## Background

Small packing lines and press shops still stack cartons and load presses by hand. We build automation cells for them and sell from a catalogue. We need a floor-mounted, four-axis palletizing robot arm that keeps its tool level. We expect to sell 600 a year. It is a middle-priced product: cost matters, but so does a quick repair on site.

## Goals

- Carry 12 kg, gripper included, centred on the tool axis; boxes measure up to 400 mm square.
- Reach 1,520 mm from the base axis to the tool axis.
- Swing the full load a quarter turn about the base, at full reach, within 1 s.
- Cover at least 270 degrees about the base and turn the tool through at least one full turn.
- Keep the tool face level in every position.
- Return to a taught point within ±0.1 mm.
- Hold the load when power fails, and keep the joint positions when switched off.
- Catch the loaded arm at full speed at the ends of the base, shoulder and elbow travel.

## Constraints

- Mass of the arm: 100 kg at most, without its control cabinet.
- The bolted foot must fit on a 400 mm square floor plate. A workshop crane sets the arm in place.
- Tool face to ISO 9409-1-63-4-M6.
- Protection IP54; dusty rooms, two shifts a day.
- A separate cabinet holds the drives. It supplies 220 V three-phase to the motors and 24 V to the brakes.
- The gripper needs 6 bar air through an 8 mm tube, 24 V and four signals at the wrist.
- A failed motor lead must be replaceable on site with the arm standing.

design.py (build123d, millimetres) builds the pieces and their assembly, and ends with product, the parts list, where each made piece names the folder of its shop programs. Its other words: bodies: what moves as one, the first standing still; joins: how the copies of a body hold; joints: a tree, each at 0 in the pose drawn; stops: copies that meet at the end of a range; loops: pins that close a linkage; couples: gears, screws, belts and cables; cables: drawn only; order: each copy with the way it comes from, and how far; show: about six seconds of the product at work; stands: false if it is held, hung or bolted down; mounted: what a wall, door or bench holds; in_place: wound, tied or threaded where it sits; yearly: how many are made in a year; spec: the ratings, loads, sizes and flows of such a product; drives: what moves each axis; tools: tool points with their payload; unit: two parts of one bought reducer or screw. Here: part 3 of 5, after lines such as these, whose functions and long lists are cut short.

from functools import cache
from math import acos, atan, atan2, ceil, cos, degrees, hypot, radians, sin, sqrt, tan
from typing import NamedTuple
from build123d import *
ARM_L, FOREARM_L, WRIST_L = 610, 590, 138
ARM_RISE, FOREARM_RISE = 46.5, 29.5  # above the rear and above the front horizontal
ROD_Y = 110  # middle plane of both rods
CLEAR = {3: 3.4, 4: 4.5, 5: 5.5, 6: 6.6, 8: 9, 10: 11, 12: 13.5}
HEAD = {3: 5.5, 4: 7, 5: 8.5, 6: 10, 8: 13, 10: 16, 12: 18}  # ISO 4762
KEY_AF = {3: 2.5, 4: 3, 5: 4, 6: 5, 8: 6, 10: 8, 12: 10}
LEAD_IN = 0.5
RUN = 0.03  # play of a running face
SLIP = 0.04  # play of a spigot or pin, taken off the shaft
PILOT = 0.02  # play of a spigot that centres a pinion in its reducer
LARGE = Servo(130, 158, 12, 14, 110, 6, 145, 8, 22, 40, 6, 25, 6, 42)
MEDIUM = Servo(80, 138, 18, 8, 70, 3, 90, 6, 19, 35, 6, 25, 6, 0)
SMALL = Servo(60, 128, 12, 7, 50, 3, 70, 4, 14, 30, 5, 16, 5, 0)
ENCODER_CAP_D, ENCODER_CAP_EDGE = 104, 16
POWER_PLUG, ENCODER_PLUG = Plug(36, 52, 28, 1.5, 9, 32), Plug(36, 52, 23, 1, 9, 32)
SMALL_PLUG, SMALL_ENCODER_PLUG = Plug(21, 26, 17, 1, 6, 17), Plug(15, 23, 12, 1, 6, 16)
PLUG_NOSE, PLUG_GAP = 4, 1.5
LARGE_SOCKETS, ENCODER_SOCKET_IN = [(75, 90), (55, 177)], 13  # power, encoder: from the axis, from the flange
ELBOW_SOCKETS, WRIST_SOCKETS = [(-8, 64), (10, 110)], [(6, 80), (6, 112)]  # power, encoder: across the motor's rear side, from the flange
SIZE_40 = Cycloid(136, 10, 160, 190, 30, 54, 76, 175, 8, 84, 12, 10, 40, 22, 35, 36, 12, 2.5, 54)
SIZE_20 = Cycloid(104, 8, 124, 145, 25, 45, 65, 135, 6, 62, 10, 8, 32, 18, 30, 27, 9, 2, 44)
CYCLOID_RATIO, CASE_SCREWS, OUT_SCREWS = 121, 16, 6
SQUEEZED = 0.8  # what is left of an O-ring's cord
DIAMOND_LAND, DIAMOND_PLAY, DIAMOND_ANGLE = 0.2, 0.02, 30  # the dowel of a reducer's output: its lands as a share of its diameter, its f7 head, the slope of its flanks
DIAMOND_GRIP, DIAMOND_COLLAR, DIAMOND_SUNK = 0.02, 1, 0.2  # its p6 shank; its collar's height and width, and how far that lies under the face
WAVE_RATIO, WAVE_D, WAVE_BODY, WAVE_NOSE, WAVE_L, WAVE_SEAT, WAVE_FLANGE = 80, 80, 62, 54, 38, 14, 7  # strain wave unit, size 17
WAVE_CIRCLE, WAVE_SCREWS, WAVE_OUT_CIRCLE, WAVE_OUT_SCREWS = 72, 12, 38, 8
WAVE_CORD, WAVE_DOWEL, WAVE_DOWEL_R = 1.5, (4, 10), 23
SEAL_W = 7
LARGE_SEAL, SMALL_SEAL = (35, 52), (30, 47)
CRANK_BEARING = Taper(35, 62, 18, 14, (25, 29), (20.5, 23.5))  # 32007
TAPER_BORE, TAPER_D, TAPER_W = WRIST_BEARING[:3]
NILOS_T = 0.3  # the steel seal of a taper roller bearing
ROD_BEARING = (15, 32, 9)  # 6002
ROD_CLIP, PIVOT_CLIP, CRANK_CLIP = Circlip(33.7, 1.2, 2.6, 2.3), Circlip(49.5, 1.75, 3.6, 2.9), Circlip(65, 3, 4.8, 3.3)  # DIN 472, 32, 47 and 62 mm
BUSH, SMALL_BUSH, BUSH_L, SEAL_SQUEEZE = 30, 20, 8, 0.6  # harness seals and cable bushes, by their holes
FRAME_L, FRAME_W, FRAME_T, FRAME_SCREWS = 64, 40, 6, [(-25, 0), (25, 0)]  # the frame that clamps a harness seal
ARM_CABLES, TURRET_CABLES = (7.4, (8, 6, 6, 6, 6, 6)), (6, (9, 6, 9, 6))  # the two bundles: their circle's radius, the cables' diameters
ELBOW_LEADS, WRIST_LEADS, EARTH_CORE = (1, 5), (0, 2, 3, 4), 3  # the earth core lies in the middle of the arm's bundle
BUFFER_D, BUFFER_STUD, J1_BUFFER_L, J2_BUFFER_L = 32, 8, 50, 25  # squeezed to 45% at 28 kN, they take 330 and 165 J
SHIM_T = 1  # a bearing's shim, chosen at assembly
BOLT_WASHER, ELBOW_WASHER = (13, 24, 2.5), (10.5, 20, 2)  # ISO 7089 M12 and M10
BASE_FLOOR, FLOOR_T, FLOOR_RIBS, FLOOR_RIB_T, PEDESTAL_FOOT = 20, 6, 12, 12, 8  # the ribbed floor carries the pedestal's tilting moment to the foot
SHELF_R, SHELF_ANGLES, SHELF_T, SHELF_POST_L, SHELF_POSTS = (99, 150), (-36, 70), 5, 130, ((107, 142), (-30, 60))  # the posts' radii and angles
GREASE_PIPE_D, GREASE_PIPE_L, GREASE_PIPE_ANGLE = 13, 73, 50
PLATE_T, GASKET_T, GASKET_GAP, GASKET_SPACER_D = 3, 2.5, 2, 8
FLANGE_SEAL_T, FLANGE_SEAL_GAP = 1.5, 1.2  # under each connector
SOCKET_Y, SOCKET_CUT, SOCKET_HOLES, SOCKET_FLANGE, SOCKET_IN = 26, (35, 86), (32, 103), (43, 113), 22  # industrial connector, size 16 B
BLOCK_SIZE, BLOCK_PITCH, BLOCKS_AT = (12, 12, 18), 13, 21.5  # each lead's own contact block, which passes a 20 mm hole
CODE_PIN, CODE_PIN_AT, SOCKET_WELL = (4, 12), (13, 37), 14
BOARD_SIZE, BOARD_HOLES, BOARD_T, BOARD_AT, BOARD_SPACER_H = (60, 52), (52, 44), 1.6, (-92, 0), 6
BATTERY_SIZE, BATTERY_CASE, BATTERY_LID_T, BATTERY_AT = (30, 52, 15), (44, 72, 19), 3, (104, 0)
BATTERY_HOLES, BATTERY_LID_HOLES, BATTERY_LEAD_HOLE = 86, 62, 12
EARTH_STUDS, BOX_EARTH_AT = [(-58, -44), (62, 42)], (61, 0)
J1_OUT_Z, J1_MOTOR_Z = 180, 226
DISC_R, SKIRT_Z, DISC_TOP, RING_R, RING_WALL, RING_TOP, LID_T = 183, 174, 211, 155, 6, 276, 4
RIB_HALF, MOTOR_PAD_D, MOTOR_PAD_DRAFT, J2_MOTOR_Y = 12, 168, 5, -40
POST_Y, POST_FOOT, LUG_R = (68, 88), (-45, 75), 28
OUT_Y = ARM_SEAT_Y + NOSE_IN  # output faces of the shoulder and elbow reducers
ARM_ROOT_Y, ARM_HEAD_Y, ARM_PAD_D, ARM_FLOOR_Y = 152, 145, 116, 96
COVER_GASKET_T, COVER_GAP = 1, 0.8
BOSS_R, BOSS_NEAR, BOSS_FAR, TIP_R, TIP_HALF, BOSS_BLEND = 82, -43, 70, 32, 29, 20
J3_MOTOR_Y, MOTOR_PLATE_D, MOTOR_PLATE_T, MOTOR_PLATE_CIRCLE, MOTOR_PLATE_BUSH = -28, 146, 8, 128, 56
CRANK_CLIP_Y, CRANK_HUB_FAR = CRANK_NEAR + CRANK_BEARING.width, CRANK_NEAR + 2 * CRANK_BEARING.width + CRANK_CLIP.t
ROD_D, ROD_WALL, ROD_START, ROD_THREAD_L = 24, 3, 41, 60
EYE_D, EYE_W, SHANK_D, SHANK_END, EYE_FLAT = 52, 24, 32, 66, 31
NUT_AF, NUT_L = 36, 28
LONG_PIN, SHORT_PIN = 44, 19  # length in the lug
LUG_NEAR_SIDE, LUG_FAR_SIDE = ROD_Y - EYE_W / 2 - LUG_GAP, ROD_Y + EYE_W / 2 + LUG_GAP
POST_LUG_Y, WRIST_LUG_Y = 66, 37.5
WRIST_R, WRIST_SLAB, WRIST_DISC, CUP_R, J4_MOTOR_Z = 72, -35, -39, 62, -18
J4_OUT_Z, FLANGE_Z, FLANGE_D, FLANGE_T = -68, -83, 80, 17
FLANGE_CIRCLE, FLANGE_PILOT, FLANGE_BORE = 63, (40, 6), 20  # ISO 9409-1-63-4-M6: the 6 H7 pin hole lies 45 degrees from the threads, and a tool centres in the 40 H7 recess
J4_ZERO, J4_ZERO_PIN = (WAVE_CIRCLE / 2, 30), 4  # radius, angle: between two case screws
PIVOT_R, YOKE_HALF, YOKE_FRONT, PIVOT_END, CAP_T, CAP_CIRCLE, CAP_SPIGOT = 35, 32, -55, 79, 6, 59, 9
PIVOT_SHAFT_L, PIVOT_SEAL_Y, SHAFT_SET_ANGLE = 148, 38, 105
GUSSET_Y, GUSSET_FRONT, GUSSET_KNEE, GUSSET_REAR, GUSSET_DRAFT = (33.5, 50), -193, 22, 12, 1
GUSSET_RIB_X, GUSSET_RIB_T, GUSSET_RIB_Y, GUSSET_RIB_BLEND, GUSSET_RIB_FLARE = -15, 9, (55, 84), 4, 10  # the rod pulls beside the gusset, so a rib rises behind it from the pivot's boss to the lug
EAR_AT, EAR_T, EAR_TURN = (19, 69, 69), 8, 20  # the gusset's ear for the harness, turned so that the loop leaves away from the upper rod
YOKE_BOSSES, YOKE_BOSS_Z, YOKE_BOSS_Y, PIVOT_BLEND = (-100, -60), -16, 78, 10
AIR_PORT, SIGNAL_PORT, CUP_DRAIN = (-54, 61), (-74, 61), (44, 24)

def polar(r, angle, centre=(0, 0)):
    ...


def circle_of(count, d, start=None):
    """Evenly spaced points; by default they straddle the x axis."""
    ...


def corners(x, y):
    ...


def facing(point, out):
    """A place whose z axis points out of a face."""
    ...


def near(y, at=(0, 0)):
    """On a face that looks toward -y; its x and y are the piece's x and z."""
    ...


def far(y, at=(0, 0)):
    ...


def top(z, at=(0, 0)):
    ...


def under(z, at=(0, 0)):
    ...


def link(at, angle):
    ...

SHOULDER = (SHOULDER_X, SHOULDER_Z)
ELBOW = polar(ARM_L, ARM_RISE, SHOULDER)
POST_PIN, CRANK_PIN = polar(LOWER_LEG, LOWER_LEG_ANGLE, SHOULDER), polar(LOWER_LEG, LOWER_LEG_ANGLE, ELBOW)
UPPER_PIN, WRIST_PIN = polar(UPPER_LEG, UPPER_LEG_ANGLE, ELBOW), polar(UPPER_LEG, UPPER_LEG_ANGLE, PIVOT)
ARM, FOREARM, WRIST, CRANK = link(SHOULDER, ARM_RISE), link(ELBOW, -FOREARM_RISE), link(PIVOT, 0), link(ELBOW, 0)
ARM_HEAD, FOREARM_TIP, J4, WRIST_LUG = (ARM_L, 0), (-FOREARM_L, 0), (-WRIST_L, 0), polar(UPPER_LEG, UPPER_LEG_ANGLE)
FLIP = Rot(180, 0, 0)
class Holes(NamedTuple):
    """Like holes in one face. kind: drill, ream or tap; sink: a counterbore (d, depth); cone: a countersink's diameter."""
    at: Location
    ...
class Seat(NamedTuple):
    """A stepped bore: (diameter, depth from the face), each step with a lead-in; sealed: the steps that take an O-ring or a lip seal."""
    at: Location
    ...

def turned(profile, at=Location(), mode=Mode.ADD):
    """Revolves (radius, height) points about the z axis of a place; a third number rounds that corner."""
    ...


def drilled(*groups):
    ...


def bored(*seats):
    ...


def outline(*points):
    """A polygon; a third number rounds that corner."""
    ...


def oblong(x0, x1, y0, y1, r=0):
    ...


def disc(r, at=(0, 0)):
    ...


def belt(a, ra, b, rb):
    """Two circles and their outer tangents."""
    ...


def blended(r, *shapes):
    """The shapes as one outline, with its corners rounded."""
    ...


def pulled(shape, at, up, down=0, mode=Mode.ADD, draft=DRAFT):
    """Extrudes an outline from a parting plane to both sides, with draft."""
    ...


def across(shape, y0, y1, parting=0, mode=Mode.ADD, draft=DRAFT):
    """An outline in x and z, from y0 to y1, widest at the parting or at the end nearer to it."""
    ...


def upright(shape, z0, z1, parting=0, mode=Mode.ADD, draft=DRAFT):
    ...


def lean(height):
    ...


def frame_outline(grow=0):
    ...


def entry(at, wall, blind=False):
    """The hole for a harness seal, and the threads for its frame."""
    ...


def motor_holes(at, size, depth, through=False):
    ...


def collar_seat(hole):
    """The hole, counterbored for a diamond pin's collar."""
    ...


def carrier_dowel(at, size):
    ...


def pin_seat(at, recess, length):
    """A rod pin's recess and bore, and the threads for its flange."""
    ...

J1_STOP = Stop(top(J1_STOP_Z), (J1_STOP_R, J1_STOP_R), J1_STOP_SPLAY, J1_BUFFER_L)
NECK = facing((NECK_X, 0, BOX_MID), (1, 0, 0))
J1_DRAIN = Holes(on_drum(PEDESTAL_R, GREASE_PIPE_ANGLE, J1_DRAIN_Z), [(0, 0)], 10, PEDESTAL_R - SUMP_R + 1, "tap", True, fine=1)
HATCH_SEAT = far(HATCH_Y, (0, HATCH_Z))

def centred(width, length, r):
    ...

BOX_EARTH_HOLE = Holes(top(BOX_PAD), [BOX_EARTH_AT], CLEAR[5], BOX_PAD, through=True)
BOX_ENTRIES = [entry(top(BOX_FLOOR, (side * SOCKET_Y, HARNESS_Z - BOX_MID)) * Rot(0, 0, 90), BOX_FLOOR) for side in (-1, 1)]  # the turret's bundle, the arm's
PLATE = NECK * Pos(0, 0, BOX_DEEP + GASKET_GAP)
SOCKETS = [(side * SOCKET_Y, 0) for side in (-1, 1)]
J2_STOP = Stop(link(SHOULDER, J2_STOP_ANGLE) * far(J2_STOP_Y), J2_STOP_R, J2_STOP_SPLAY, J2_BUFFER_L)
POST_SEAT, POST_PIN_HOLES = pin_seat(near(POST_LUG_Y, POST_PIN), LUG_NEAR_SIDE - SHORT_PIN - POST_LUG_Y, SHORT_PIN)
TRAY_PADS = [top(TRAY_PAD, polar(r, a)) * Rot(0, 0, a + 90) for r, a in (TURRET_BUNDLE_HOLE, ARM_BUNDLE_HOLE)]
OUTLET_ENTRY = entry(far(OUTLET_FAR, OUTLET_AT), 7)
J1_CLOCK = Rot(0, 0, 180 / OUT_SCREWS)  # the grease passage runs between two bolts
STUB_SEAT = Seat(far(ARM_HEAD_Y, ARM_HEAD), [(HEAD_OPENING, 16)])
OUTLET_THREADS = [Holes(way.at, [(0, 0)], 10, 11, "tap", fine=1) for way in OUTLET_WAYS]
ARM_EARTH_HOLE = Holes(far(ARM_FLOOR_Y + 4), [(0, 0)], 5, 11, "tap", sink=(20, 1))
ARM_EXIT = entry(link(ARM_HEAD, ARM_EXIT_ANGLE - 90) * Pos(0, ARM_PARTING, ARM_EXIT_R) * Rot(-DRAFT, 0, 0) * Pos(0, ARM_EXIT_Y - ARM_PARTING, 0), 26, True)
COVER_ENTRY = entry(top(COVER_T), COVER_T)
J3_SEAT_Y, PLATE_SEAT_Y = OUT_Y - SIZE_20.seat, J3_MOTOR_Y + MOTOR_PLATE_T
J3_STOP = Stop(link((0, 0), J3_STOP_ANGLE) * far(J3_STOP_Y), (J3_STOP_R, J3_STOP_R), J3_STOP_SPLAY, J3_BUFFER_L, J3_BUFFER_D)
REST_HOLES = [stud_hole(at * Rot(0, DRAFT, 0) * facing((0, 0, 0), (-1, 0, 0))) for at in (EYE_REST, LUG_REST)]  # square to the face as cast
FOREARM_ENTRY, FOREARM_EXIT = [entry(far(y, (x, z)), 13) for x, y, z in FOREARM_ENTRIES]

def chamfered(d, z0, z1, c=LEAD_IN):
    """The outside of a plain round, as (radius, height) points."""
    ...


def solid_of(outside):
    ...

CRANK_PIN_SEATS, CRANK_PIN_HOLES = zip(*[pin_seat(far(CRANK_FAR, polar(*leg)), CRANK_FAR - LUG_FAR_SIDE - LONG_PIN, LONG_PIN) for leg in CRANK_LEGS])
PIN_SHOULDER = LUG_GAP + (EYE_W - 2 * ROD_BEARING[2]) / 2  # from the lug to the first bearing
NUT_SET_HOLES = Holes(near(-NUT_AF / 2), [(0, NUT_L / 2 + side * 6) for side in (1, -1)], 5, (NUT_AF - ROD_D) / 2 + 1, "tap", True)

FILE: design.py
def make_rod_nut():
    with BuildPart() as nut:
        with BuildSketch():
            RegularPolygon(NUT_AF / 2, 6, major_radius=False)
            Circle(ROD_D / 2, mode=Mode.SUBTRACT)
        extrude(amount=NUT_L)
        turned(solid_of(chamfered(NUT_AF + 6, 0, NUT_L, 3)), mode=Mode.INTERSECT)
        drilled(NUT_SET_HOLES)
    return nut.part


def make_coarse_rod_nut():
    return make_rod_nut()


def rod(centres):
    with BuildPart() as tube:
        turned([(ROD_D / 2 - ROD_WALL, 0), *chamfered(ROD_D, 0, centres - 2 * ROD_START, 1), (ROD_D / 2 - ROD_WALL, centres - 2 * ROD_START)])
    return tube.part


def make_lower_rod():
    return rod(ARM_L)


def make_upper_rod():
    return rod(FOREARM_L)


# ================================================================ wrist
J4_SEAT_Z = J4_OUT_Z + WAVE_SEAT
J4_SEAT = Seat(under(J4_SEAT_Z, J4), [(WAVE_BODY, WAVE_L - WAVE_SEAT + 1), (SMALL.spigot, J4_MOTOR_Z - J4_SEAT_Z)], (0,))
J4_CASE_HOLES = Holes(J4_SEAT.at, circle_of(WAVE_SCREWS, WAVE_CIRCLE), 3, 7, "tap")
J4_MOTOR_HOLES = motor_holes(top(J4_MOTOR_Z, J4), SMALL, 11)
PIVOT_FACES = [near(-PIVOT_END), far(PIVOT_END)]
PIVOT_SEATS = [Seat(at, [(TAPER_D, PIVOT_END)], (0,)) for at in PIVOT_FACES]
CAP_SEAT_HOLES = [Holes(at, circle_of(4, CAP_CIRCLE), 4, 10, "tap") for at in PIVOT_FACES]
PIVOT_GREASE = Holes(under(-PIVOT_R), [(0, side * (PIVOT_SEAL_Y + SEAL_W + 4.5)) for side in (1, -1)], 6, PIVOT_R - TAPER_D / 2 + 1, "tap", True, sink=(11, 3))
YOKE_HOLES = Holes(near(-YOKE_BOSS_Y), [(x, YOKE_BOSS_Z) for x in YOKE_BOSSES], 6, 9, "tap")
LUG_SEAT, LUG_PIN_HOLES = pin_seat(near(WRIST_LUG_Y, WRIST_LUG), LUG_NEAR_SIDE - LONG_PIN - WRIST_LUG_Y, LONG_PIN)
GUSSET_HOLES = Holes(far(GUSSET_Y[1]), [(SMALL.frame / 2 + PLUG_GAP + plug.outlet - WRIST_L, -J4_MOTOR_Z - z) for plug, (_, z) in zip((SMALL_PLUG, SMALL_ENCODER_PLUG), WRIST_SOCKETS)], SMALL_BUSH, GUSSET_Y[1] - GUSSET_Y[0], through=True)
EAR = Pos(*EAR_AT[:2]) * Rot(0, 0, -EAR_TURN) * facing((0, 0, 0), (1, 0, 0))
EAR_ENTRY = entry(EAR * Pos(0, EAR_AT[2]) * Rot(0, 0, 90), EAR_T)
J4_RING_SEAT = Holes(top(J4_MOTOR_Z, J4), [(0, 0)], SMALL.spigot + 4, SQUEEZED * WAVE_CORD)  # for the O-ring under the motor
J4_ZERO_HOLE = Holes(J4_SEAT.at, [polar(*J4_ZERO)], J4_ZERO_PIN, 6, "ream")
CUP_DRAIN_HOLE = Holes(under(WRIST_DISC, (J4[0] + CUP_DRAIN[0], CUP_DRAIN[1])), [(0, 0)], 6, J4_MOTOR_Z - 4 - WRIST_DISC, through=True)
MOTOR_PAD, LUG_SPOT_R = SMALL.frame / 2 + 0.5, LUG_R - 3
G_EIGHTH = (9.73, 0.907)  # G1/8
AIR_HOLE = Holes(top(0), [AIR_PORT], G_EIGHTH[0], -WRIST_SLAB, "tap", True, fine=G_EIGHTH[1])
SIGNAL_HOLES = [Holes(under(WRIST_SLAB, SIGNAL_PORT), [(0, 0)], 12, 12, "tap", fine=1), Holes(under(WRIST_SLAB, SIGNAL_PORT), [(0, 0)], 8, -WRIST_SLAB, through=True)]


def gusset_rib():
    half, toe, sunk = GUSSET_RIB_T / 2, GUSSET_RIB_T / 2 + GUSSET_RIB_BLEND + 1, -0.2
    (low, high), flare, neck = [y - GUSSET_Y[1] for y in GUSSET_RIB_Y], LUG_NEAR_SIDE - GUSSET_Y[1], WRIST_LUG[1] - LUG_R
    root = Pos(GUSSET_RIB_X, GUSSET_Y[1]) * Rot(GUSSET_DRAFT, 0, 0)
    flank = [(toe, -2), (toe, sunk), (half, sunk, GUSSET_RIB_BLEND), (half - lean(flare), flare + 1)]
    crest = outline((-2, 0), (low, 0), (high, neck - GUSSET_RIB_FLARE, 3 * GUSSET_RIB_FLARE), (flare, neck + 3), (-2, WRIST_LUG[1]))
    with BuildPart() as rib:
        pulled(outline(*flank, *[(-x, *more) for x, *more in flank[::-1]]), root, WRIST_LUG[1], draft=0)
        pulled(crest, root * facing((0, 0, 0), (1, 0, 0)), toe, toe, Mode.INTERSECT, draft=0)
    return rib.part


def wrist_body(stock=0):
    with BuildPart() as body:
        upright(disc(WRIST_R, J4) + oblong(-WRIST_L, 0, -WRIST_R, WRIST_R), WRIST_SLAB, 0)
        turned([(0, WRIST_SLAB + 1), (WRIST_R - 1.5, WRIST_SLAB + 1), (WRIST_R - 2, WRIST_DISC, 2), (WAVE_D / 2 + 1.5, WRIST_DISC, 3), (WAVE_D / 2 + 0.5, J4_SEAT_Z - stock), (0, J4_SEAT_Z - stock)], top(0, J4))
        end = PIVOT_END + 1.3 * stock
        across(disc(PIVOT_R), -end, end, draft=0)
        if stock:
            upright(oblong(-2 * WRIST_L, WRIST_L, -end, end), 2 * J4_SEAT_Z, WRIST_L, mode=Mode.INTERSECT)  # draft on the bosses' ends
        upright(outline((YOKE_FRONT, -YOKE_HALF, 4), (60, -YOKE_HALF), (60, YOKE_HALF), (YOKE_FRONT, YOKE_HALF, 4)), -40, 40, mode=Mode.SUBTRACT, draft=0)
        cup = blended(4, disc(CUP_R, J4) & oblong(-2 * WRIST_L, 0, -WRIST_R, GUSSET_Y[0]))
        upright(cup, J4_MOTOR_Z - 4, 0, mode=Mode.SUBTRACT, draft=2)
        upright(Pos(*J4) * oblong(-MOTOR_PAD, MOTOR_PAD, -MOTOR_PAD, MOTOR_PAD, 8), J4_MOTOR_Z - 4, J4_MOTOR_Z + stock, J4_MOTOR_Z - 4, draft=5)
        across(belt((YOKE_BOSSES[0], YOKE_BOSS_Z), 11, (YOKE_BOSSES[1], YOKE_BOSS_Z), 11), -WRIST_R - 1.5, 11 - YOKE_BOSS_Y, draft=10)  # pad with two bosses for a hose clip
        for x in YOKE_BOSSES:
            turned([(0, 0), (7.5, 0, 1.5), (9, WRIST_R - YOKE_BOSS_Y), (0, WRIST_R - YOKE_BOSS_Y)], near(-YOKE_BOSS_Y, (x, YOKE_BOSS_Z)))
        blend = -sqrt(PIVOT_R**2 + 2 * PIVOT_R * PIVOT_BLEND), PIVOT_BLEND
        for y in ((2 - WRIST_R, -YOKE_HALF - 1), (YOKE_HALF + 1, WRIST_R - 2)):  # blends of the pivot's bosses
            across(outline((blend[0], -2), (0, -2), blend) - disc(PIVOT_BLEND + 0.1, blend), *y, draft=0)
        with BuildPart(mode=Mode.PRIVATE) as gusset:
            across(outline((GUSSET_FRONT, 0), (GUSSET_REAR, 0), polar(LUG_R + 1.5, 10, WRIST_LUG), polar(LUG_R, 145, WRIST_LUG), (GUSSET_FRONT + 1, GUSSET_KNEE, 20)), *GUSSET_Y, draft=0)
            upright(oblong(-2 * WRIST_L, 20, *GUSSET_Y), 0, WRIST_LUG[1] + LUG_R, mode=Mode.INTERSECT, draft=GUSSET_DRAFT)
            upright(disc(WRIST_R - 0.5, J4) + oblong(-WRIST_L, 20, 0, WRIST_R - 1), 0, WRIST_LUG[1] + LUG_R, mode=Mode.INTERSECT)
        add(gusset.part)
        add(gusset_rib())
        z, root, edge = EAR_AT[2], GUSSET_Y[1] - 9 - EAR_AT[1], FRAME_W / 2 + 1
        pulled(outline((root, 0), (0, 0), (0, PIVOT_R - 4), (edge, z - 14, 15), (edge, z + FRAME_L / 2 + 2, 20), (root, z + FRAME_L / 2 + 20)), EAR, 0, EAR_T, draft=0)
        across(disc(LUG_R + 1, WRIST_LUG), WRIST_LUG_Y, LUG_NEAR_SIDE + stock, draft=0)
    return body.part


def make_wrist_housing():
    with BuildPart() as wrist:
        add(wrist_body())
        across(disc(LUG_SPOT_R, WRIST_LUG), GUSSET_Y[0], WRIST_LUG_Y, mode=Mode.SUBTRACT, draft=0)  # spot face round the pin's recess
        bored(J4_SEAT, *PIVOT_SEATS, LUG_SEAT)
        for y in (-PIVOT_SEAL_Y, PIVOT_SEAL_Y - PIVOT_CLIP.t - 0.1):  # a circlip backs each seal, so that both seats are still bored in line
            across(disc(PIVOT_CLIP.groove / 2), y, y + PIVOT_CLIP.t + 0.1, mode=Mode.SUBTRACT, draft=0)
        drilled(J4_CASE_HOLES, J4_ZERO_HOLE, J4_RING_SEAT, J4_MOTOR_HOLES, CUP_DRAIN_HOLE, *CAP_SEAT_HOLES, PIVOT_GREASE, YOKE_HOLES, LUG_PIN_HOLES, GUSSET_HOLES, *EAR_ENTRY, AIR_HOLE, *SIGNAL_HOLES)
    return wrist.part


SHAFT_OUTSIDE = chamfered(TAPER_BORE - SLIP / 2, -PIVOT_SHAFT_L / 2, PIVOT_SHAFT_L / 2, 1)
SHAFT_FLAT = (1.5, 12)  # depth and length of the flat for the set screw


def make_wrist_shaft():
    with BuildPart() as shaft:
        turned(solid_of(SHAFT_OUTSIDE))
        with Locations((TAPER_BORE / 2, 0, 0)):
            Box(2 * SHAFT_FLAT[0], TAPER_BORE, SHAFT_FLAT[1], mode=Mode.SUBTRACT)
    return shaft.part


TAPER_Y = PIVOT_END - CAP_SPIGOT - SHIM_T  # the outer rings' backs
SPACER_L = TAPER_Y - TAPER_W - TIP_HALF
SPACER_NOSE, SPACER_BORE = (0.5, 1.5), TAPER_BORE + 0.1  # the nose leads from the seal's air side; it is slight, so that its face meets the inner ring beyond the ring's corner radius
SPACER_OUTSIDE = [*chamfered(SMALL_SEAL[0], 0, SPACER_L)[:2], (SMALL_SEAL[0] / 2, SPACER_L - SPACER_NOSE[1]), (SMALL_SEAL[0] / 2 - SPACER_NOSE[0], SPACER_L)]


def make_wrist_spacer():
    with BuildPart() as spacer:
        turned([(SPACER_BORE / 2, 0), *SPACER_OUTSIDE, (SPACER_BORE / 2, SPACER_L)])
    return spacer.part


CAP_OUTSIDE = [*chamfered(TAPER_D - SLIP, -CAP_SPIGOT, 0)[:2], ((TAPER_D - SLIP) / 2, 0), (PIVOT_R, 0), *chamfered(2 * PIVOT_R, 0, CAP_T)[2:]]
CAP_RECESS = Seat(under(-CAP_SPIGOT), [(41, CAP_SPIGOT - 2)])
CAP_HOLES = Holes(top(CAP_T), circle_of(4, CAP_CIRCLE), CLEAR[4], CAP_T, through=True, sink=(8, 4))


def make_pivot_cap():
    with BuildPart() as cap:
        turned(solid_of(CAP_OUTSIDE))
        bored(CAP_RECESS)
        drilled(CAP_HOLES)
    return cap.part


FLANGE_OUTSIDE = chamfered(FLANGE_D, -FLANGE_T, 0)  # z = 0 is the tool face
FLANGE_SEATS = [Seat(top(0), [FLANGE_PILOT, (FLANGE_BORE, FLANGE_T)]), Seat(under(-FLANGE_T), [(WAVE_NOSE, FLANGE_T + FLANGE_Z - J4_OUT_Z)])]
FLANGE_BOLTS = Holes(top(0), circle_of(WAVE_OUT_SCREWS, WAVE_OUT_CIRCLE), CLEAR[5], J4_OUT_Z - FLANGE_Z, through=True, sink=(9.5, FLANGE_PILOT[1] + 5.5))
FLANGE_TOOL_HOLES = Holes(top(0), circle_of(8, FLANGE_CIRCLE, 0)[1:], 6, 10, "tap")
FLANGE_DOWEL = Holes(top(0), [(FLANGE_CIRCLE / 2, 0)], 6, 7, "ream")
FLANGE_ZERO_HOLE = Holes(top(0), J4_ZERO_HOLE.points, J4_ZERO_PIN, FLANGE_T, "ream", True)
FLANGE_WAVE_DOWEL = collar_seat(Holes(under(FLANGE_Z - J4_OUT_Z), [(WAVE_DOWEL_R, 0)], WAVE_DOWEL[0], WAVE_DOWEL[1] / 2 + 0.5, "ream"))


def make_tool_flange():
    with BuildPart() as flange:
        turned(solid_of(FLANGE_OUTSIDE))
        bored(*FLANGE_SEATS)
        drilled(FLANGE_BOLTS, FLANGE_TOOL_HOLES, FLANGE_DOWEL, FLANGE_ZERO_HOLE, FLANGE_WAVE_DOWEL)
    return flange.part


# ================================================================ servo motors: the flange on z = 0, the shaft toward -z
def ring(r0, r1, z0, z1):
    with BuildPart() as part:
        turned([(r0, z0), (r1, z0), (r1, z1), (r0, z1)])
    return part.part

def servo_wall(m):
    """The rear of the wall between brake and encoder."""
    return round(0.78 * (m.length + m.cap))


def servo_journal(m):
    return m.shaft / 2 + 1.5


def key_place(m):
    return facing((m.shaft / 2 - m.key / 2 - 0.5, 0, 3 + m.key_l / 2 - m.shaft_l), (1, 0, 0))


def large_sockets():
    return [facing((r, 0, z), (1, 0, 0)) for r, z in LARGE_SOCKETS]


def small_sockets(m):
    """Each socket's place, and its plug."""
    return [(facing((m.frame / 2 + PLUG_GAP, y, z), (1, 0, 0)), plug) for (y, z), plug in zip(ELBOW_SOCKETS if m is MEDIUM else WRIST_SOCKETS, (SMALL_PLUG, SMALL_ENCODER_PLUG))]


def servo_case(m):
    half, wall, journal = m.frame / 2, servo_wall(m), servo_journal(m)
    with BuildPart() as case:
        with BuildSketch() as frame:
            Rectangle(m.frame, m.frame)
            if m.cap:
                chamfer(frame.vertices(), m.corner)
            fillet(frame.vertices(), m.corner / 3)
        extrude(amount=m.length)
        turned(solid_of(chamfered(m.spigot - PILOT, -m.spigot_h, 1)))
        if m.cap:
            turned([(0, m.length), (ENCODER_CAP_D / 2, m.length), (ENCODER_CAP_D / 2, m.length + m.cap, ENCODER_CAP_EDGE), (0, m.length + m.cap)])
            drilled(Holes(top(m.length), circle_of(4, m.circle), HEAD[m.screw] + 0.6, m.length - m.flange))
        else:
            for turn in range(0, 360, 90):
                upright(Rot(0, 0, turn) * oblong(half - m.corner, m.frame, half - m.corner, m.frame, m.corner / 2), m.flange, m.length, mode=Mode.SUBTRACT, draft=0)
            for at, plug in small_sockets(m):
                turned(solid_of(chamfered(plug.thread, -PLUG_GAP - 1, plug.engaged)), at)
        drilled(Holes(top(m.flange), circle_of(4, m.circle), CLEAR[m.screw], m.flange, through=True))
        seat, room, back = journal + m.frame // 12, 0.4 * m.frame, m.length + m.cap - 4
        turned([(0, -m.spigot_h), (journal + 0.3, -m.spigot_h), (journal + 0.3, 0), (seat, 0), (seat, m.flange), (room, m.flange), (room, wall - m.flange), (seat, wall - m.flange), (seat, wall),
                (0.3 * m.frame, wall), (0.3 * m.frame, back - 6), (0.3 * m.frame - 6, back), (0, back)], mode=Mode.SUBTRACT)
    return case.part


def servo_stator(m):
    return ring(0.22 * m.frame + 0.5, 0.4 * m.frame, m.flange + 4, 0.55 * m.length)


def servo_brake(m):
    return ring(servo_journal(m) + 2.3, 0.4 * m.frame - 3, 0.55 * m.length + 6, servo_wall(m) - m.flange)


def servo_encoder(m):
    return ring(servo_journal(m) + 0.3, 0.25 * m.frame, servo_wall(m), servo_wall(m) + 18)


def servo_bearing(m):
    return ring(servo_journal(m) + RUN, servo_journal(m) + m.frame // 12, 0, m.flange)


def servo_rotor(m):
    journal, wall, magnets = servo_journal(m), servo_wall(m), 0.22 * m.frame
    with BuildPart() as rotor:
        turned(solid_of([*chamfered(m.shaft, -m.shaft_l, 0)[:2], (m.shaft / 2, -m.spigot_h), (journal, -m.spigot_h), (journal, m.flange + RUN), (journal + 2, m.flange + RUN), (journal + 2, m.flange + 4), (magnets, m.flange + 4),
                         (magnets, 0.55 * m.length), (journal + 2, 0.55 * m.length), (journal + 2, wall - m.flange - RUN), (journal, wall - m.flange - RUN), (journal, wall + 16)]))
        add(key_place(m) * make_key(m), mode=Mode.SUBTRACT)
        drilled(shaft_end_hole(m))
    return rotor.part


def shaft_end_hole(m):
    return Holes(under(-m.shaft_l), [(0, 0)], m.end_screw, 3 * m.end_screw, "tap")


@cache
def make_key(m):  # DIN 6885 A
    with BuildPart() as key:
        with BuildSketch():
            SlotOverall(m.key_l, m.key, rotation=90)
        extrude(amount=m.key)
    return key.part


def make_motor_socket():
    with BuildPart() as socket:
        turned(solid_of(chamfered(POWER_PLUG.thread, 0, 19)))
    return socket.part


def make_encoder_socket():
    with BuildPart() as socket:
        turned(solid_of(chamfered(ENCODER_PLUG.thread, 0, 22)))
        with Locations(facing((0, 0, ENCODER_SOCKET_IN - LARGE_SOCKETS[1][0]), (0, 1, 0))):
            Cylinder(ENCODER_CAP_D / 2, 2 * ENCODER_PLUG.thread, mode=Mode.SUBTRACT)
    return socket.part


@cache
def angled_plug(p):
    """Its cable leaves toward +x."""
    with BuildPart() as plug:
        turned([(0, p.engaged), (p.thread / 2, p.engaged), (p.thread / 2, 0), (p.d / 2, 0), (p.d / 2, p.length, 3), (0, p.length)])
        turned(solid_of(chamfered(round(0.5 * p.d), 0, p.d / 2 + PLUG_NOSE)), facing((0, 0, p.outlet), (1, 0, 0)))
    return plug.part


# ================================================================ reducers: the output face on z = 0, the body toward -z
def cycloid_levels(c):
    """The faces of the two main bearings."""
    return -c.nose_h - 2, -c.nose_h - 2 - c.bearing, 16 + c.bearing - c.length, 16 - c.length


def cycloid_case_holes(c):
    return Holes(top(-c.flange_top), circle_of(CASE_SCREWS, c.circle), CLEAR[c.screw], c.seat - c.flange_top, through=True)


def cycloid_out_holes(c):
    return Holes(top(0), circle_of(OUT_SCREWS, c.out_circle), c.out_screw, 2 * c.out_screw - 4, "tap")


def cycloid_case(c):
    r, seat, (_, b, d, _), groove = (c.case - PILOT) / 2, c.case / 2 - 8, cycloid_levels(c), -c.seat - 10
    root, half = c.case / 2 - SQUEEZED * c.cord, 0.64 * c.cord
    with BuildPart() as case:
        turned([(c.nose / 2 + 0.5, -c.nose_h), (r, -c.nose_h), (r, -c.flange_top), (c.flange / 2, -c.flange_top), (c.flange / 2, -c.seat), (r, -c.seat), (r, groove + half), (root, groove + half), (root, groove - half), (r, groove - half),
                (r, 1 - c.length), (r - 1, -c.length), (seat, -c.length), (seat, d), (seat - 6, d), (seat - 6, b), (seat, b), (seat, -c.nose_h - 2), (c.nose / 2 + 0.5, -c.nose_h - 2)])
        drilled(cycloid_case_holes(c))
    return case.part


def cycloid_bearing(c):
    return ring(c.case / 2 - 20 + RUN, c.case / 2 - 8, -c.bearing, 0)


def cycloid_carrier(c):
    journal, (a, b, d, e) = c.case / 2 - 20, cycloid_levels(c)
    with BuildPart() as carrier:
        turned([(c.bore / 2, 0), *chamfered(c.nose - SLIP, 0, 0)[:1], ((c.nose - SLIP) / 2, -LEAD_IN), ((c.nose - SLIP) / 2, a + 1), (journal + 4, a + 1), (journal + 4, a + RUN), (journal, a + RUN), (journal, b - 1), (c.bore / 2, b - 1)])
        for at in circle_of(3, 2 * c.crank + 12, 60):
            upright(disc(c.bore / 5, at), d, b - 1, draft=0)
        turned([(c.bore / 2, d + 1), (journal, d + 1), (journal, e - RUN), (journal + 4, e - RUN), (journal + 4, e - 2), (c.bore / 2, e - 2)])
        drilled(cycloid_out_holes(c), carrier_dowel(top(0), c), Holes(top(d + 1), circle_of(3, 2 * c.crank, 0), 0.4 * c.bore, d - e + 3, through=True))
    return carrier.part


def cycloid_disc_t(c):
    _, b, d, _ = cycloid_levels(c)
    return (b - d) / 2 - 2


def cycloid_disc(c):
    with BuildPart() as wheel:
        with BuildSketch():
            Circle(c.case / 2 - 15)
            Circle(c.bore / 2, mode=Mode.SUBTRACT)
            with PolarLocations(c.crank, 3):
                Circle(c.bore / 5, mode=Mode.SUBTRACT)
            with PolarLocations(c.crank + 6, 3, 60):
                Circle(c.bore / 5 + 2, mode=Mode.SUBTRACT)
        extrude(amount=cycloid_disc_t(c))
    return wheel.part


def cycloid_crank(c):
    """A crankshaft with its spur gear."""
    gear, end = c.crank - c.pinion / 2 - 0.3, cycloid_levels(c)[1] - 1
    with BuildPart() as crank:
        turned(solid_of([(gear, 3 - c.length), (gear, 13 - c.length), (c.bore / 5, 13 - c.length), (c.bore / 5, end)]))
    return crank.part


def keyed_bore(m, wall, end):
    """The bore on a motor's shaft, with its keyway and the hole for the end screw."""
    turned([(0, 0), (m.shaft / 2 + RUN / 2, 0), (m.shaft / 2 + RUN / 2, -m.shaft_l), (0, -m.shaft_l)], mode=Mode.SUBTRACT)
    upright(oblong(0, m.shaft / 2 + m.key / 2 - 0.2, -m.key / 2, m.key / 2), 2 - m.shaft_l, 0, mode=Mode.SUBTRACT, draft=0)
    spare = -end - m.shaft_l - wall
    drilled(Holes(under(end), [(0, 0)], CLEAR[m.end_screw], -end - m.shaft_l, through=True, sink=(HEAD[m.end_screw] + 1, spare) if spare else None))


GEAR_WALL, GEAR_SLEEVE, WAVE_WALL = 15, 38, 3


def input_gear(m, c, reach):
    """Drawn on its motor; reach is from the motor's flange to the end of the teeth."""
    with BuildPart() as gear:
        turned(solid_of([*chamfered(c.pinion, -reach, 0, 1)[:2], (c.pinion / 2, -GEAR_SLEEVE - 4.5), (c.sleeve / 2 - 1.5, -GEAR_SLEEVE - 4.5), (c.sleeve / 2, -GEAR_SLEEVE), (c.sleeve / 2, -m.spigot_h - 0.5)]))
        keyed_bore(m, GEAR_WALL, -reach)
    return gear.part


def make_base_input_gear():
    return input_gear(LARGE, SIZE_40, J1_MOTOR_Z - J1_OUT_Z + SIZE_40.length - 2)


def make_shoulder_input_gear():
    return input_gear(LARGE, SIZE_40, OUT_Y - SIZE_40.length + 14 - J2_MOTOR_Y)


def make_elbow_input_gear():
    return input_gear(MEDIUM, SIZE_20, OUT_Y - SIZE_20.length + 14 - J3_MOTOR_Y)


WAVE_JOURNAL, WAVE_CUP = 24, 20
WAVE_CASE_HOLES = Holes(top(WAVE_FLANGE - WAVE_SEAT), J4_CASE_HOLES.points, CLEAR[3], WAVE_FLANGE, through=True)
WAVE_OUT_HOLES = Holes(top(0), FLANGE_BOLTS.points, 5, 8, "tap")
WAVE_GROOVE = -WAVE_SEAT - 6


def make_circular_spline():
    r, face = (WAVE_BODY - SLIP) / 2, WAVE_FLANGE - WAVE_SEAT
    root, half = WAVE_BODY / 2 - SQUEEZED * WAVE_CORD, 0.64 * WAVE_CORD
    with BuildPart() as spline:
        turned([(WAVE_JOURNAL + 5, face), (WAVE_D / 2, face), (WAVE_D / 2, -WAVE_SEAT), (r, -WAVE_SEAT), (r, WAVE_GROOVE + half), (root, WAVE_GROOVE + half), (root, WAVE_GROOVE - half), (r, WAVE_GROOVE - half),
                (r, 1 - WAVE_L), (r - 1, -WAVE_L), (WAVE_CUP + 1.3, -WAVE_L), (WAVE_CUP + 1.3, 12 - WAVE_L), (WAVE_JOURNAL + 3, 12 - WAVE_L), (WAVE_JOURNAL + 3, -WAVE_SEAT), (WAVE_JOURNAL + 5, -WAVE_SEAT)])
        drilled(WAVE_CASE_HOLES, WAVE_CASE_HOLES._replace(points=J4_ZERO_HOLE.points, d=CLEAR[4]))  # and a spare hole, which the zeroing pin passes
    return spline.part


def make_crossed_roller_bearing():
    return ring(WAVE_JOURNAL + RUN, WAVE_JOURNAL + 5, -WAVE_SEAT, WAVE_FLANGE - WAVE_SEAT)


def make_flexspline():
    r, face = (WAVE_NOSE - SLIP) / 2, WAVE_FLANGE - WAVE_SEAT + RUN
    with BuildPart() as cup:
        turned([(0, 0), (r - LEAD_IN, 0), (r, -LEAD_IN), (r, face), (WAVE_JOURNAL, face), (WAVE_JOURNAL, -WAVE_SEAT - RUN), (WAVE_JOURNAL + 2, -WAVE_SEAT - RUN), (WAVE_JOURNAL + 2, -WAVE_SEAT - 2), (WAVE_CUP + 1, -WAVE_SEAT - 2),
                (WAVE_CUP + 1, -WAVE_L), (WAVE_CUP + 0.3, -WAVE_L), (WAVE_CUP + 0.3, -WAVE_SEAT), (8, -WAVE_SEAT), (8, -10), (0, -10)])
        drilled(WAVE_OUT_HOLES, FLANGE_WAVE_DOWEL._replace(at=top(0), depth=WAVE_DOWEL[1] / 2, sink=None))
    return cup.part


def make_wave_generator():
    """Drawn on its motor."""
    end, cam = -SMALL.shaft_l - WAVE_WALL, J4_OUT_Z + WAVE_L - 1 - J4_MOTOR_Z
    with BuildPart() as generator:
        turned(solid_of([(11, end), (11, cam - 10), (WAVE_CUP - 1, cam - 10), (WAVE_CUP, cam - 9), (WAVE_CUP, cam), (11, cam), (11, -SMALL.spigot_h - 4)]))
        keyed_bore(SMALL, WAVE_WALL, end)
    return generator.part


# ================================================================ bearings and seals
def inner_ring(bearing):
    bore, outside, width = bearing
    with BuildPart() as inner:
        turned([(bore / 2 + 0.3, 0), (bore / 2, 0.3), (bore / 2, width - 0.3), (bore / 2 + 0.3, width), (bore / 2 + 0.16 * (outside - bore), width), (bore / 2 + 0.16 * (outside - bore), 0)])
    return inner.part


def outer_ring(bearing):
    """With its balls and seals."""
    bore, outside, width = bearing
    with BuildPart() as outer:
        turned([(bore / 2 + 0.16 * (outside - bore) + 0.3, 0), *chamfered(outside, 0, width, 0.3), (bore / 2 + 0.16 * (outside - bore) + 0.3, width)])
    return outer.part


def taper_outer_ring(b):
    with BuildPart() as cup:
        turned([(b.race[0], 0), *chamfered(b.outside, 0, b.cup), (b.race[1], b.cup)])
    return cup.part


def taper_inner_ring(b):
    """With its rollers and cage."""
    slope, (front, back) = (b.race[1] - b.race[0]) / b.cup, b.ribs
    with BuildPart() as cone:
        turned([(b.bore / 2, 0), (front, 0), (front, 2), (b.race[0] + 2 * slope - RUN, 2), (b.race[1] - RUN, b.cup), (back, b.cup + 1), (back, b.width), (b.bore / 2, b.width)])
    return cone.part


def make_crank_seal():
    """Clamped behind the cone, it runs on the face of the cup."""
    b, rim = CRANK_BEARING, CRANK_BEARING.outside / 2 - 0.7
    lip = b.cup - b.width + RUN
    with BuildPart() as seal:
        turned([(b.bore / 2 + RUN, 0), (rim - 3, 0), (rim - NILOS_T, -2), (rim - NILOS_T, lip), (rim, lip), (rim, NILOS_T - 2), (rim - 3, NILOS_T), (b.bore / 2 + RUN, NILOS_T)])
    return seal.part


def lip_seal(size):
    """DIN 3760 A: the air side on z = 0."""
    r, h = size[0] / 2, (size[1] - size[0]) / 2
    shell = [(0.93, 0), (1, 0.1), (1, 0.9), (0.93, 1), (0.76, 1), (0.72, 0.95), (0.72, 0.28)]
    lip = [(0.3, 0.28), (0.25, 0.42), (0.3, 0.56), (0.4, 0.62), (0.4, 0.88), (0.3, 0.95), (0.23, 0.95), (0, 0.72), (0.2, 0.28), (0.22, 0)]
    with BuildPart() as seal:
        turned([*[(r + a * h, b * SEAL_W) for a, b in shell], *[(r + a * SEAL_W, b * SEAL_W) for a, b in lip]])
    return seal.part


def o_ring(outside, cord):
    with BuildPart() as seal:
        Torus((outside - cord) / 2, cord / 2)
    return seal.part


def shim(bore, outside):
    return ring(bore / 2, outside / 2 - 0.1, 0, SHIM_T)


def circlip(c):
    with BuildPart() as clip:
        with BuildSketch():
            Circle(c.groove / 2)
            with Locations((0, -0.6)):
                Circle(c.groove / 2 - c.band, mode=Mode.SUBTRACT)
            with Locations(*[polar(c.groove / 2 - c.eye - 0.25, side * 22.5 - 90) for side in (1, -1)]):
                Circle(c.eye)
                Circle(1.25, mode=Mode.SUBTRACT)
            Rectangle(c.groove / 5, c.groove, align=(Align.CENTER, Align.MAX), mode=Mode.SUBTRACT)
        extrude(amount=c.t)
    return clip.part


# ================================================================ fittings
def buffer(length, d=BUFFER_D):
    with BuildPart() as pad:
        turned([*shank(BUFFER_STUD, BUFFER_STUD), (BUFFER_STUD / 2, 0), (d / 2, 0), (d / 2, length, d // 5), (0, length)])
    return pad.part


def bush_outside(hole, squeeze=0.2):
    r = hole / 2 + squeeze
    return [(r - 1, -BUSH_L), (r, 1 - BUSH_L), (r, 0), (hole / 2 + 2, 0), (hole / 2 + 2, 2, 0.8)]


@cache
def bush(hole):
    with BuildPart() as sleeve:
        turned([(0.4 * hole, -BUSH_L), *bush_outside(hole), (0.4 * hole, 2, 0.8)])
    return sleeve.part


def harness_seal(bundle, leads=None, earth=False):
    """It grips each cable in a hole of its own."""
    r, sizes = bundle
    holes = [(circle_of(len(sizes), 2 * r, 0)[k], sizes[k]) for k in leads or range(len(sizes))] + [((0, 0), EARTH_CORE)] * earth
    with BuildPart() as seal:
        turned(solid_of(bush_outside(BUSH, SEAL_SQUEEZE)))
        drilled(*[Holes(top(2), [at], d, BUSH_L + 2, through=True) for at, d in holes])
    return seal.part


ELBOW_SEAL_HOLES = circle_of(2, 7.4, 90)


def make_elbow_lead_seal():
    with BuildPart() as seal:
        turned(solid_of(bush_outside(SMALL_BUSH, SEAL_SQUEEZE)))
        drilled(Holes(top(2), ELBOW_SEAL_HOLES, ARM_CABLES[1][ELBOW_LEADS[0]], BUSH_L + 2, through=True))
    return seal.part


FRAME_HOLES = Holes(top(FRAME_T), FRAME_SCREWS, CLEAR[4], FRAME_T, through=True)


def make_seal_frame():
    """It squeezes the seal's flange, so that the seal holds its cables against pull and twist."""
    with BuildPart() as frame:
        upright(frame_outline(), 0, FRAME_T, draft=0)
        turned([(0, 0), (BUSH / 2 + 2.1, 0), (BUSH / 2 + 2.1, 1.6), (BUSH / 2 - 2, 1.6), (BUSH / 2 - 2, FRAME_T - 2), (BUSH / 2, FRAME_T), (0, FRAME_T)], mode=Mode.SUBTRACT)
        drilled(FRAME_HOLES)
    return frame.part


def hexagon(af, z0, z1, mode=Mode.ADD):
    upright(outline(*circle_of(6, af / cos(radians(30)))), z0, z1, mode=mode, draft=0)


def make_grease_nipple():  # DIN 71412 A
    with BuildPart() as nipple:
        turned([(1.25, -5.5), (3.4, -5.5), (4, -4.9), (4, 1), (3, 3), (2.45, 4.4), (2.45, 5.8), (3.25, 6.8), (3.25, 7.9), (1.6, 10.5), (0, 10.5), (0, 0), (1.25, 0)])
        hexagon(9, 0, 3)
    return nipple.part


def make_grease_pipe():
    with BuildPart() as pipe:
        turned([*shank(10, 6), (5, 0), (GREASE_PIPE_D / 2, 0), (GREASE_PIPE_D / 2, GREASE_PIPE_L), (0, GREASE_PIPE_L)])
        hexagon(GREASE_PIPE_D + 1, GREASE_PIPE_L - 8, GREASE_PIPE_L)
        drilled(Holes(top(GREASE_PIPE_L), [(0, 0)], 6, GREASE_PIPE_L + 6, through=True, sink=(10, 10)))
    return pipe.part


def make_shelf_post():
    with BuildPart() as post:
        turned([*shank(5, FLOOR_T), (2.5, 0), (0, 0)])
        hexagon(8, 0, SHELF_POST_L)
        drilled(Holes(top(SHELF_POST_L), [(0, 0)], 5, 10, "tap"))
    return post.part


def make_air_fitting():  # G1/8 for an 8 mm tube
    with BuildPart() as fitting:
        turned(solid_of([*chamfered(G_EIGHTH[0], -6, 0)[:2], (G_EIGHTH[0] / 2, 0), (6.9, 0), (6.9, 18.5), (5, 18.5), (5, 19.6), (6, 19.6), (6, 21)]))
        hexagon(14, 0, 5)
        drilled(Holes(top(21), [(0, 0)], 6, 27, through=True, sink=(8.2, 18.5)))
    return fitting.part


def make_signal_socket():
    with BuildPart() as socket:
        turned(solid_of(chamfered(12, -9, 12)))
        hexagon(14, 0, 3)
        drilled(Holes(top(12), circle_of(6, 5.5), 1, 6))
    return socket.part


SOCKET_FLANGE_HOLES = Holes(top(3), corners(SOCKET_HOLES[0] / 2, SOCKET_HOLES[1] / 2), CLEAR[4], 3, through=True)
CODE_PIN_HOLES = Holes(top(SOCKET_WELL), corners(*CODE_PIN_AT), 3, 7, "tap")
BLOCK_PLACES = [(side * BLOCK_PITCH / 2, BLOCKS_AT + row * BLOCK_PITCH) for side, row in ((1, 0), (1, 1), (-1, 1), (-1, 0), (-1, -1), (1, -1))]


def make_base_connector():
    w, h = SOCKET_FLANGE
    with BuildPart() as connector:
        upright(oblong(-w / 2, w / 2, -h / 2, h / 2, 3), 0, 3, draft=0)
        upright(oblong(-w / 2, w / 2, 10 - h / 2, h / 2 - 10, 4), 3, 29, draft=0)
        upright(oblong(-17, 17, -42, 42, 2), -SOCKET_IN, 0, draft=0)
        upright(oblong(-18, 18, -43, 43, 2), SOCKET_WELL, 29, mode=Mode.SUBTRACT, draft=0)
        for at in BLOCK_PLACES:
            upright(Pos(*at) * centred(BLOCK_SIZE[0] + 0.2, BLOCK_SIZE[1] + 0.2, 1), -SOCKET_IN, BLOCK_SIZE[2] - SOCKET_IN, mode=Mode.SUBTRACT, draft=0)
        with Locations((0, 0, 19)), GridLocations(14, 12, 2, 6):
            Cylinder(1.25, 10)
        drilled(SOCKET_FLANGE_HOLES, CODE_PIN_HOLES)
    return connector.part


def make_contact_block():
    with BuildPart() as block:
        upright(centred(*BLOCK_SIZE[:2], 1), 0, BLOCK_SIZE[2], draft=0)
    return block.part


def make_coding_pin():
    with BuildPart() as pin:
        turned([*shank(3, 5), (1.5, 0), (CODE_PIN[0] / 2, 0), *chamfered(CODE_PIN[0], 0, CODE_PIN[1], 1)[2:], (0, CODE_PIN[1])])
        hexagon(CODE_PIN[0] + 1, 0, 3)
    return pin.part


def make_connector_seal():
    with BuildPart() as seal:
        with BuildSketch():
            RectangleRounded(*SOCKET_FLANGE, 3)
            RectangleRounded(*SOCKET_CUT, 2, mode=Mode.SUBTRACT)
            with Locations(*SOCKET_FLANGE_HOLES.points):
                Circle(CLEAR[4] / 2, mode=Mode.SUBTRACT)
        extrude(amount=FLANGE_SEAL_T)
    return seal.part


BATTERY_EAR_HOLES = Holes(top(3), [(0, side * BATTERY_HOLES / 2) for side in (1, -1)], CLEAR[4], 3, through=True)
BATTERY_LID_SCREWS = Holes(top(BATTERY_LID_T), [(0, side * BATTERY_LID_HOLES / 2) for side in (1, -1)], CLEAR[3], BATTERY_LID_T, through=True)
BATTERY_CASE_HOLES = Holes(top(BATTERY_CASE[2]), BATTERY_LID_SCREWS.points, 3, 7, "tap")
BATTERY_Z = BATTERY_CASE[2] + FLANGE_SEAL_GAP - BATTERY_SIZE[2]


def battery_foot():
    return centred(BATTERY_CASE[0], BATTERY_HOLES + 12, 8)


def battery_pocket():
    return centred(BATTERY_SIZE[0] + 0.4, BATTERY_SIZE[1] + 0.4, 3)


def make_battery():
    with BuildPart() as pack:
        upright(centred(*BATTERY_SIZE[:2], 3), 0, BATTERY_SIZE[2], draft=0)
    return pack.part


def make_battery_case():
    with BuildPart() as case:
        upright(battery_foot(), 0, BATTERY_EAR_HOLES.depth, draft=0)
        upright(centred(*BATTERY_CASE[:2], 5), 0, BATTERY_CASE[2], draft=0)
        upright(battery_pocket(), BATTERY_Z, BATTERY_CASE[2], mode=Mode.SUBTRACT, draft=0)
        turned(solid_of(chamfered(BATTERY_LEAD_HOLE - 0.4, -2 * PLATE_T, 1)))  # lines the plate's hole for the leads
        drilled(BATTERY_EAR_HOLES, BATTERY_CASE_HOLES, Holes(top(BATTERY_Z), [(0, 0)], BATTERY_LEAD_HOLE - 4, BATTERY_Z + 2 * PLATE_T, through=True))
    return case.part


def make_battery_lid():
    with BuildPart() as lid:
        upright(centred(*BATTERY_CASE[:2], 5), 0, BATTERY_LID_T, draft=0)
        drilled(BATTERY_LID_SCREWS)
    return lid.part


def battery_seal(shape, holes):
    with BuildPart() as seal:
        upright(shape - battery_pocket(), 0, FLANGE_SEAL_T, draft=0)
        drilled(holes._replace(at=top(FLANGE_SEAL_T)))
    return seal.part


LUG_T, LUG_L = 0.8, 18


def make_earth_lug():
    with BuildPart() as lug:
        upright(belt((0, 0), 5, (0, LUG_L - 6), 2.5), 0, LUG_T, draft=0)
        turned(solid_of(chamfered(5, 0, 9)), far(LUG_L - 9, (0, 2.8)))
        drilled(Holes(top(LUG_T), [(0, 0)], 5.3, LUG_T, through=True))
    return lug.part


def make_board_spacer():
    return ring(1.6, 3, 0, BOARD_SPACER_H)


def make_gasket_spacer():
    return ring(2.65, GASKET_SPACER_D / 2, 0, GASKET_GAP)


def washer(size):
    return ring(size[0] / 2, size[1] / 2, 0, size[2])


@cache
def dowel(d, length):
    with BuildPart() as pin:
        turned(solid_of(chamfered(d, 0, length, 0.1 * d)))
    return pin.part


def diamond_dowel(d, length):
    """The round shank, toward +z, is pressed in up to the collar, which the reducer's face then traps.
    The head only clocks a piece that a spigot centres: its relief gives 0.05 each way along x, toward the spigot's axis."""
    r, land, edge = (d - DIAMOND_PLAY) / 2, DIAMOND_LAND * d / 2, 0.1 * d
    apex = sqrt(r**2 - land**2) + land * tan(radians(DIAMOND_ANGLE))
    across_flanks = apex / tan(radians(DIAMOND_ANGLE))
    shank, collar, seat = d + DIAMOND_GRIP, d / 2 + DIAMOND_COLLAR, DIAMOND_SUNK + DIAMOND_COLLAR
    with BuildPart() as pin:
        turned(solid_of([*chamfered(2 * r, -length / 2, 0, edge)[:2], (r, DIAMOND_SUNK), (collar, DIAMOND_SUNK), (collar, seat), (shank / 2, seat), *chamfered(shank, 0, length / 2, edge)[2:]]))
        head = outline((0, apex), (-across_flanks, 0), (0, -apex), (across_flanks, 0)) & oblong(edge - r, r - edge, -d, d)
        upright(disc(d) - head, -length / 2, DIAMOND_SUNK, mode=Mode.SUBTRACT, draft=0)
    return pin.part


# ================================================================ screws: the head bears on z = 0
LOCK_NUT = {3: (5.5, 2.4, 4), 4: (7, 3.2, 5), 5: (8, 4.7, 6.2)}  # across flats, hexagon, height


def shank(d, length):
    return [(0, -length), (d / 2 - 0.5, -length), (d / 2, 0.5 - length)]


@cache
def cap_screw(d, length):
    with BuildPart() as screw:
        turned([*shank(d, length), (d / 2, 0), (HEAD[d] / 2, 0), (HEAD[d] / 2, 0.9 * d), (HEAD[d] / 2 - 0.1 * d, d), (0, d)])
        hexagon(KEY_AF[d], 0.45 * d, d, Mode.SUBTRACT)
    return screw.part


@cache
def button_screw(d, length):
    with BuildPart() as screw:
        turned([*shank(d, length), (d / 2, 0), (0.95 * d, 0), (0.95 * d, 0.1 * d), (0.7 * d, 0.4 * d), (0.45 * d, 0.55 * d), (0, 0.55 * d)])
        hexagon(0.6 * d, 0.15 * d, d, Mode.SUBTRACT)
    return screw.part


@cache
def sunk_screw(d, length):
    with BuildPart() as screw:
        turned([*shank(d, length), (d / 2, -0.62 * d), (1.12 * d, 0), (0, 0)])
        hexagon(KEY_AF[d] - 1, -0.45 * d, 0, Mode.SUBTRACT)
    return screw.part


@cache
def stud(d, length):
    """Its head lies flush in the sheet, on z = 0."""
    with BuildPart() as pin:
        turned([(0, 0), (d / 2, 0), (d / 2, length - 0.12 * d), (0.38 * d, length), (0, length)])
    return pin.part


@cache
def lock_nut(d):
    af, flats, height = LOCK_NUT[d]
    with BuildPart() as nut:
        hexagon(af, 0, flats)
        turned([(0, flats), (0.47 * af, flats), (0.4 * af, height), (0, height)])
        drilled(Holes(top(height), [(0, 0)], d, height, through=True))
    return nut.part


@cache
def set_screw(d, length):
    with BuildPart() as screw:
        turned([*shank(d, length), (d / 2, 0), (0, 0)])
        hexagon(d / 2, -0.4 * d, 0, Mode.SUBTRACT)
    return screw.part


# ================================================================ where the pieces stand
MOTORS = [top(J1_MOTOR_Z), near(J2_MOTOR_Y, SHOULDER), FOREARM * near(J3_MOTOR_Y), WRIST * top(J4_MOTOR_Z, J4)]
SERVOS = [LARGE, LARGE, MEDIUM, SMALL]
CASES = [top(J1_OUT_Z), far(OUT_Y, SHOULDER), FOREARM * far(OUT_Y)]
CARRIERS = [J1_CLOCK * top(J1_OUT_Z), ARM * far(OUT_Y), ARM * far(OUT_Y, ARM_HEAD)]
WAVE, FLANGE = WRIST * under(J4_OUT_Z, J4), WRIST * under(FLANGE_Z, J4)
LID, COVER, MOTOR_PLATE, STUB, RETAINER = top(RING_TOP), ARM * far(ARM_ROOT_Y + COVER_GAP), FOREARM * near(PLATE_SEAT_Y), ARM * STUB_SEAT.at, ARM * far(CRANK_HUB_FAR + NILOS_T, ARM_HEAD)
CONNECTORS = [PLATE * top(PLATE_T + FLANGE_SEAL_GAP, at) for at in SOCKETS]
BOARD, BATTERY_BOX = PLATE * under(-BOARD_SPACER_H, BOARD_AT), PLATE * top(PLATE_T + FLANGE_SEAL_GAP, BATTERY_AT)
BATTERY, BATTERY_LID = BATTERY_BOX * top(BATTERY_Z), BATTERY_BOX * top(BATTERY_CASE[2] + FLANGE_SEAL_GAP)
UNDER_FLANGE, ON_WASHER, ON_LUG = Pos(0, 0, -(FLANGE_SEAL_GAP + FLANGE_SEAL_T) / 2), Pos(0, 0, BOLT_WASHER[2]), Pos(0, 0, LUG_T)
EARTHS = [at * Rot(0, 0, turn) for at, turn in zip((*[PLATE * under(0, at) for at in EARTH_STUDS], NECK * BOX_EARTH_HOLE.places()[0], ARM * ARM_EARTH_HOLE.places()[0]), (180, -90, -90, 90))]
HATCH, SHELF = HATCH_SEAT * top(COVER_GAP), top(BASE_FLOOR + SHELF_POST_L)
TURRET_BLOCKS, ARM_BLOCKS = [[socket * top(-SOCKET_IN, BLOCK_PLACES[k]) for k in used] for socket, used in zip(CONNECTORS, ((0, 1, 3, 5), range(6)))]
CODE_PINS = [socket * at for k, socket in enumerate(CONNECTORS) for at in CODE_PIN_HOLES.places()[k::2]]  # on opposite diagonals, so that neither of the cabinet's plugs goes on the other's connector
BUFFERS = [*[holes.at for stop in (J1_STOP, J2_STOP) for holes in stop.holes()], *[FOREARM * holes.at for holes in (*J3_STOP.holes(), *REST_HOLES)]]
CAPS = [WRIST * at for at in PIVOT_FACES]
PINS = [POST_PIN_HOLES.at, *[CRANK * holes.at for holes in CRANK_PIN_HOLES], WRIST * LUG_PIN_HOLES.at]
COLLARS = [at * Pos(0, 0, -length - PIN_SHOULDER - 2 * ROD_BEARING[2]) * FLIP for at, length in zip(PINS, (SHORT_PIN, LONG_PIN, LONG_PIN, LONG_PIN))]
EYES = [link(POST_PIN, ARM_RISE - 90), link(CRANK_PIN, ARM_RISE + 90), link(UPPER_PIN, 90 - FOREARM_RISE), link(WRIST_PIN, -90 - FOREARM_RISE)]
EYES = [at * Pos(0, ROD_Y, 0) for at in EYES]
NUTS = [at * Pos(0, 0, SHANK_END) for at in EYES]
ROD_BEARINGS = [at * far(y) for at in EYES for y in (-ROD_BEARING[2], 0)]
CRANK_BEARINGS = [near(CRANK_CLIP_Y, ELBOW), far(CRANK_CLIP_Y + CRANK_CLIP.t, ELBOW)]
TAPERS = [WRIST * far(-TAPER_Y), WRIST * near(TAPER_Y)]
PLUG_TURNS = (-20, 0), (-90, -90), (-90, -90), (0, 0)
PLUGS = [motor * at * Rot(0, 0, turn) for motor, m, turns in zip(MOTORS, SERVOS, PLUG_TURNS) for at, turn in zip(large_sockets() if m.cap else [at for at, _ in small_sockets(m)], turns)]
PLUG_SIZES = [POWER_PLUG, ENCODER_PLUG] * 2 + [SMALL_PLUG, SMALL_ENCODER_PLUG] * 2

FRAMES = [*[NECK * hole.at for hole, _ in BOX_ENTRIES], *TRAY_PADS, *[body * hole.at for body, (hole, _) in (
    (Location(), OUTLET_ENTRY), (COVER, COVER_ENTRY), (ARM, ARM_EXIT), (FOREARM, FOREARM_ENTRY), (FOREARM, FOREARM_EXIT), (WRIST, EAR_ENTRY))]]
BUSHES = [WRIST * at for at in GUSSET_HOLES.places()]
DRAINS = [J1_DRAIN.at * top(GREASE_PIPE_L), *[ARM * holes.at for holes in OUTLET_THREADS]]


def within(frames, holes, down=None):
    return [frame * at for frame in (frames if isinstance(frames, list) else [frames]) for at in holes.places(down)]


def motor_screws(*axes):
    return [MOTORS[k] * Pos(*at, SERVOS[k].flange) for k in axes for at in circle_of(4, SERVOS[k].circle)]


def motor_bearings(*axes):
    return [MOTORS[k] * Pos(0, 0, z) for k in axes for z in (0, servo_wall(SERVOS[k]) - SERVOS[k].flange)]


def main_bearings(frames, c):
    return [at * Pos(0, 0, z) for at in frames for z in cycloid_levels(c)[::2]]


def discs(frames, c):
    return [at * Pos(0, 0, cycloid_levels(c)[2] + 1.5 + k * (cycloid_disc_t(c) + 1)) for at in frames for k in (0, 1)]


def crankshafts(frames, c):
    return [at * Pos(*p) for at in frames for p in circle_of(3, 2 * c.crank, 0)]


def face_seals(frames, c):
    return [at * Pos(0, 0, SQUEEZED * c.cord / 2) for at in frames]


def inward(holes, down=0):
    """On the connector plate, looking into the box."""
    return [at * FLIP for at in within(PLATE, holes, down)]


def each(places, piece):
    return [at * piece for at in places]


# ================================================================ harness
def spot(frame, *point):
    return (frame * Pos(*point)).position


def heading(frame, *way):
    return spot(frame, *way) - frame.position
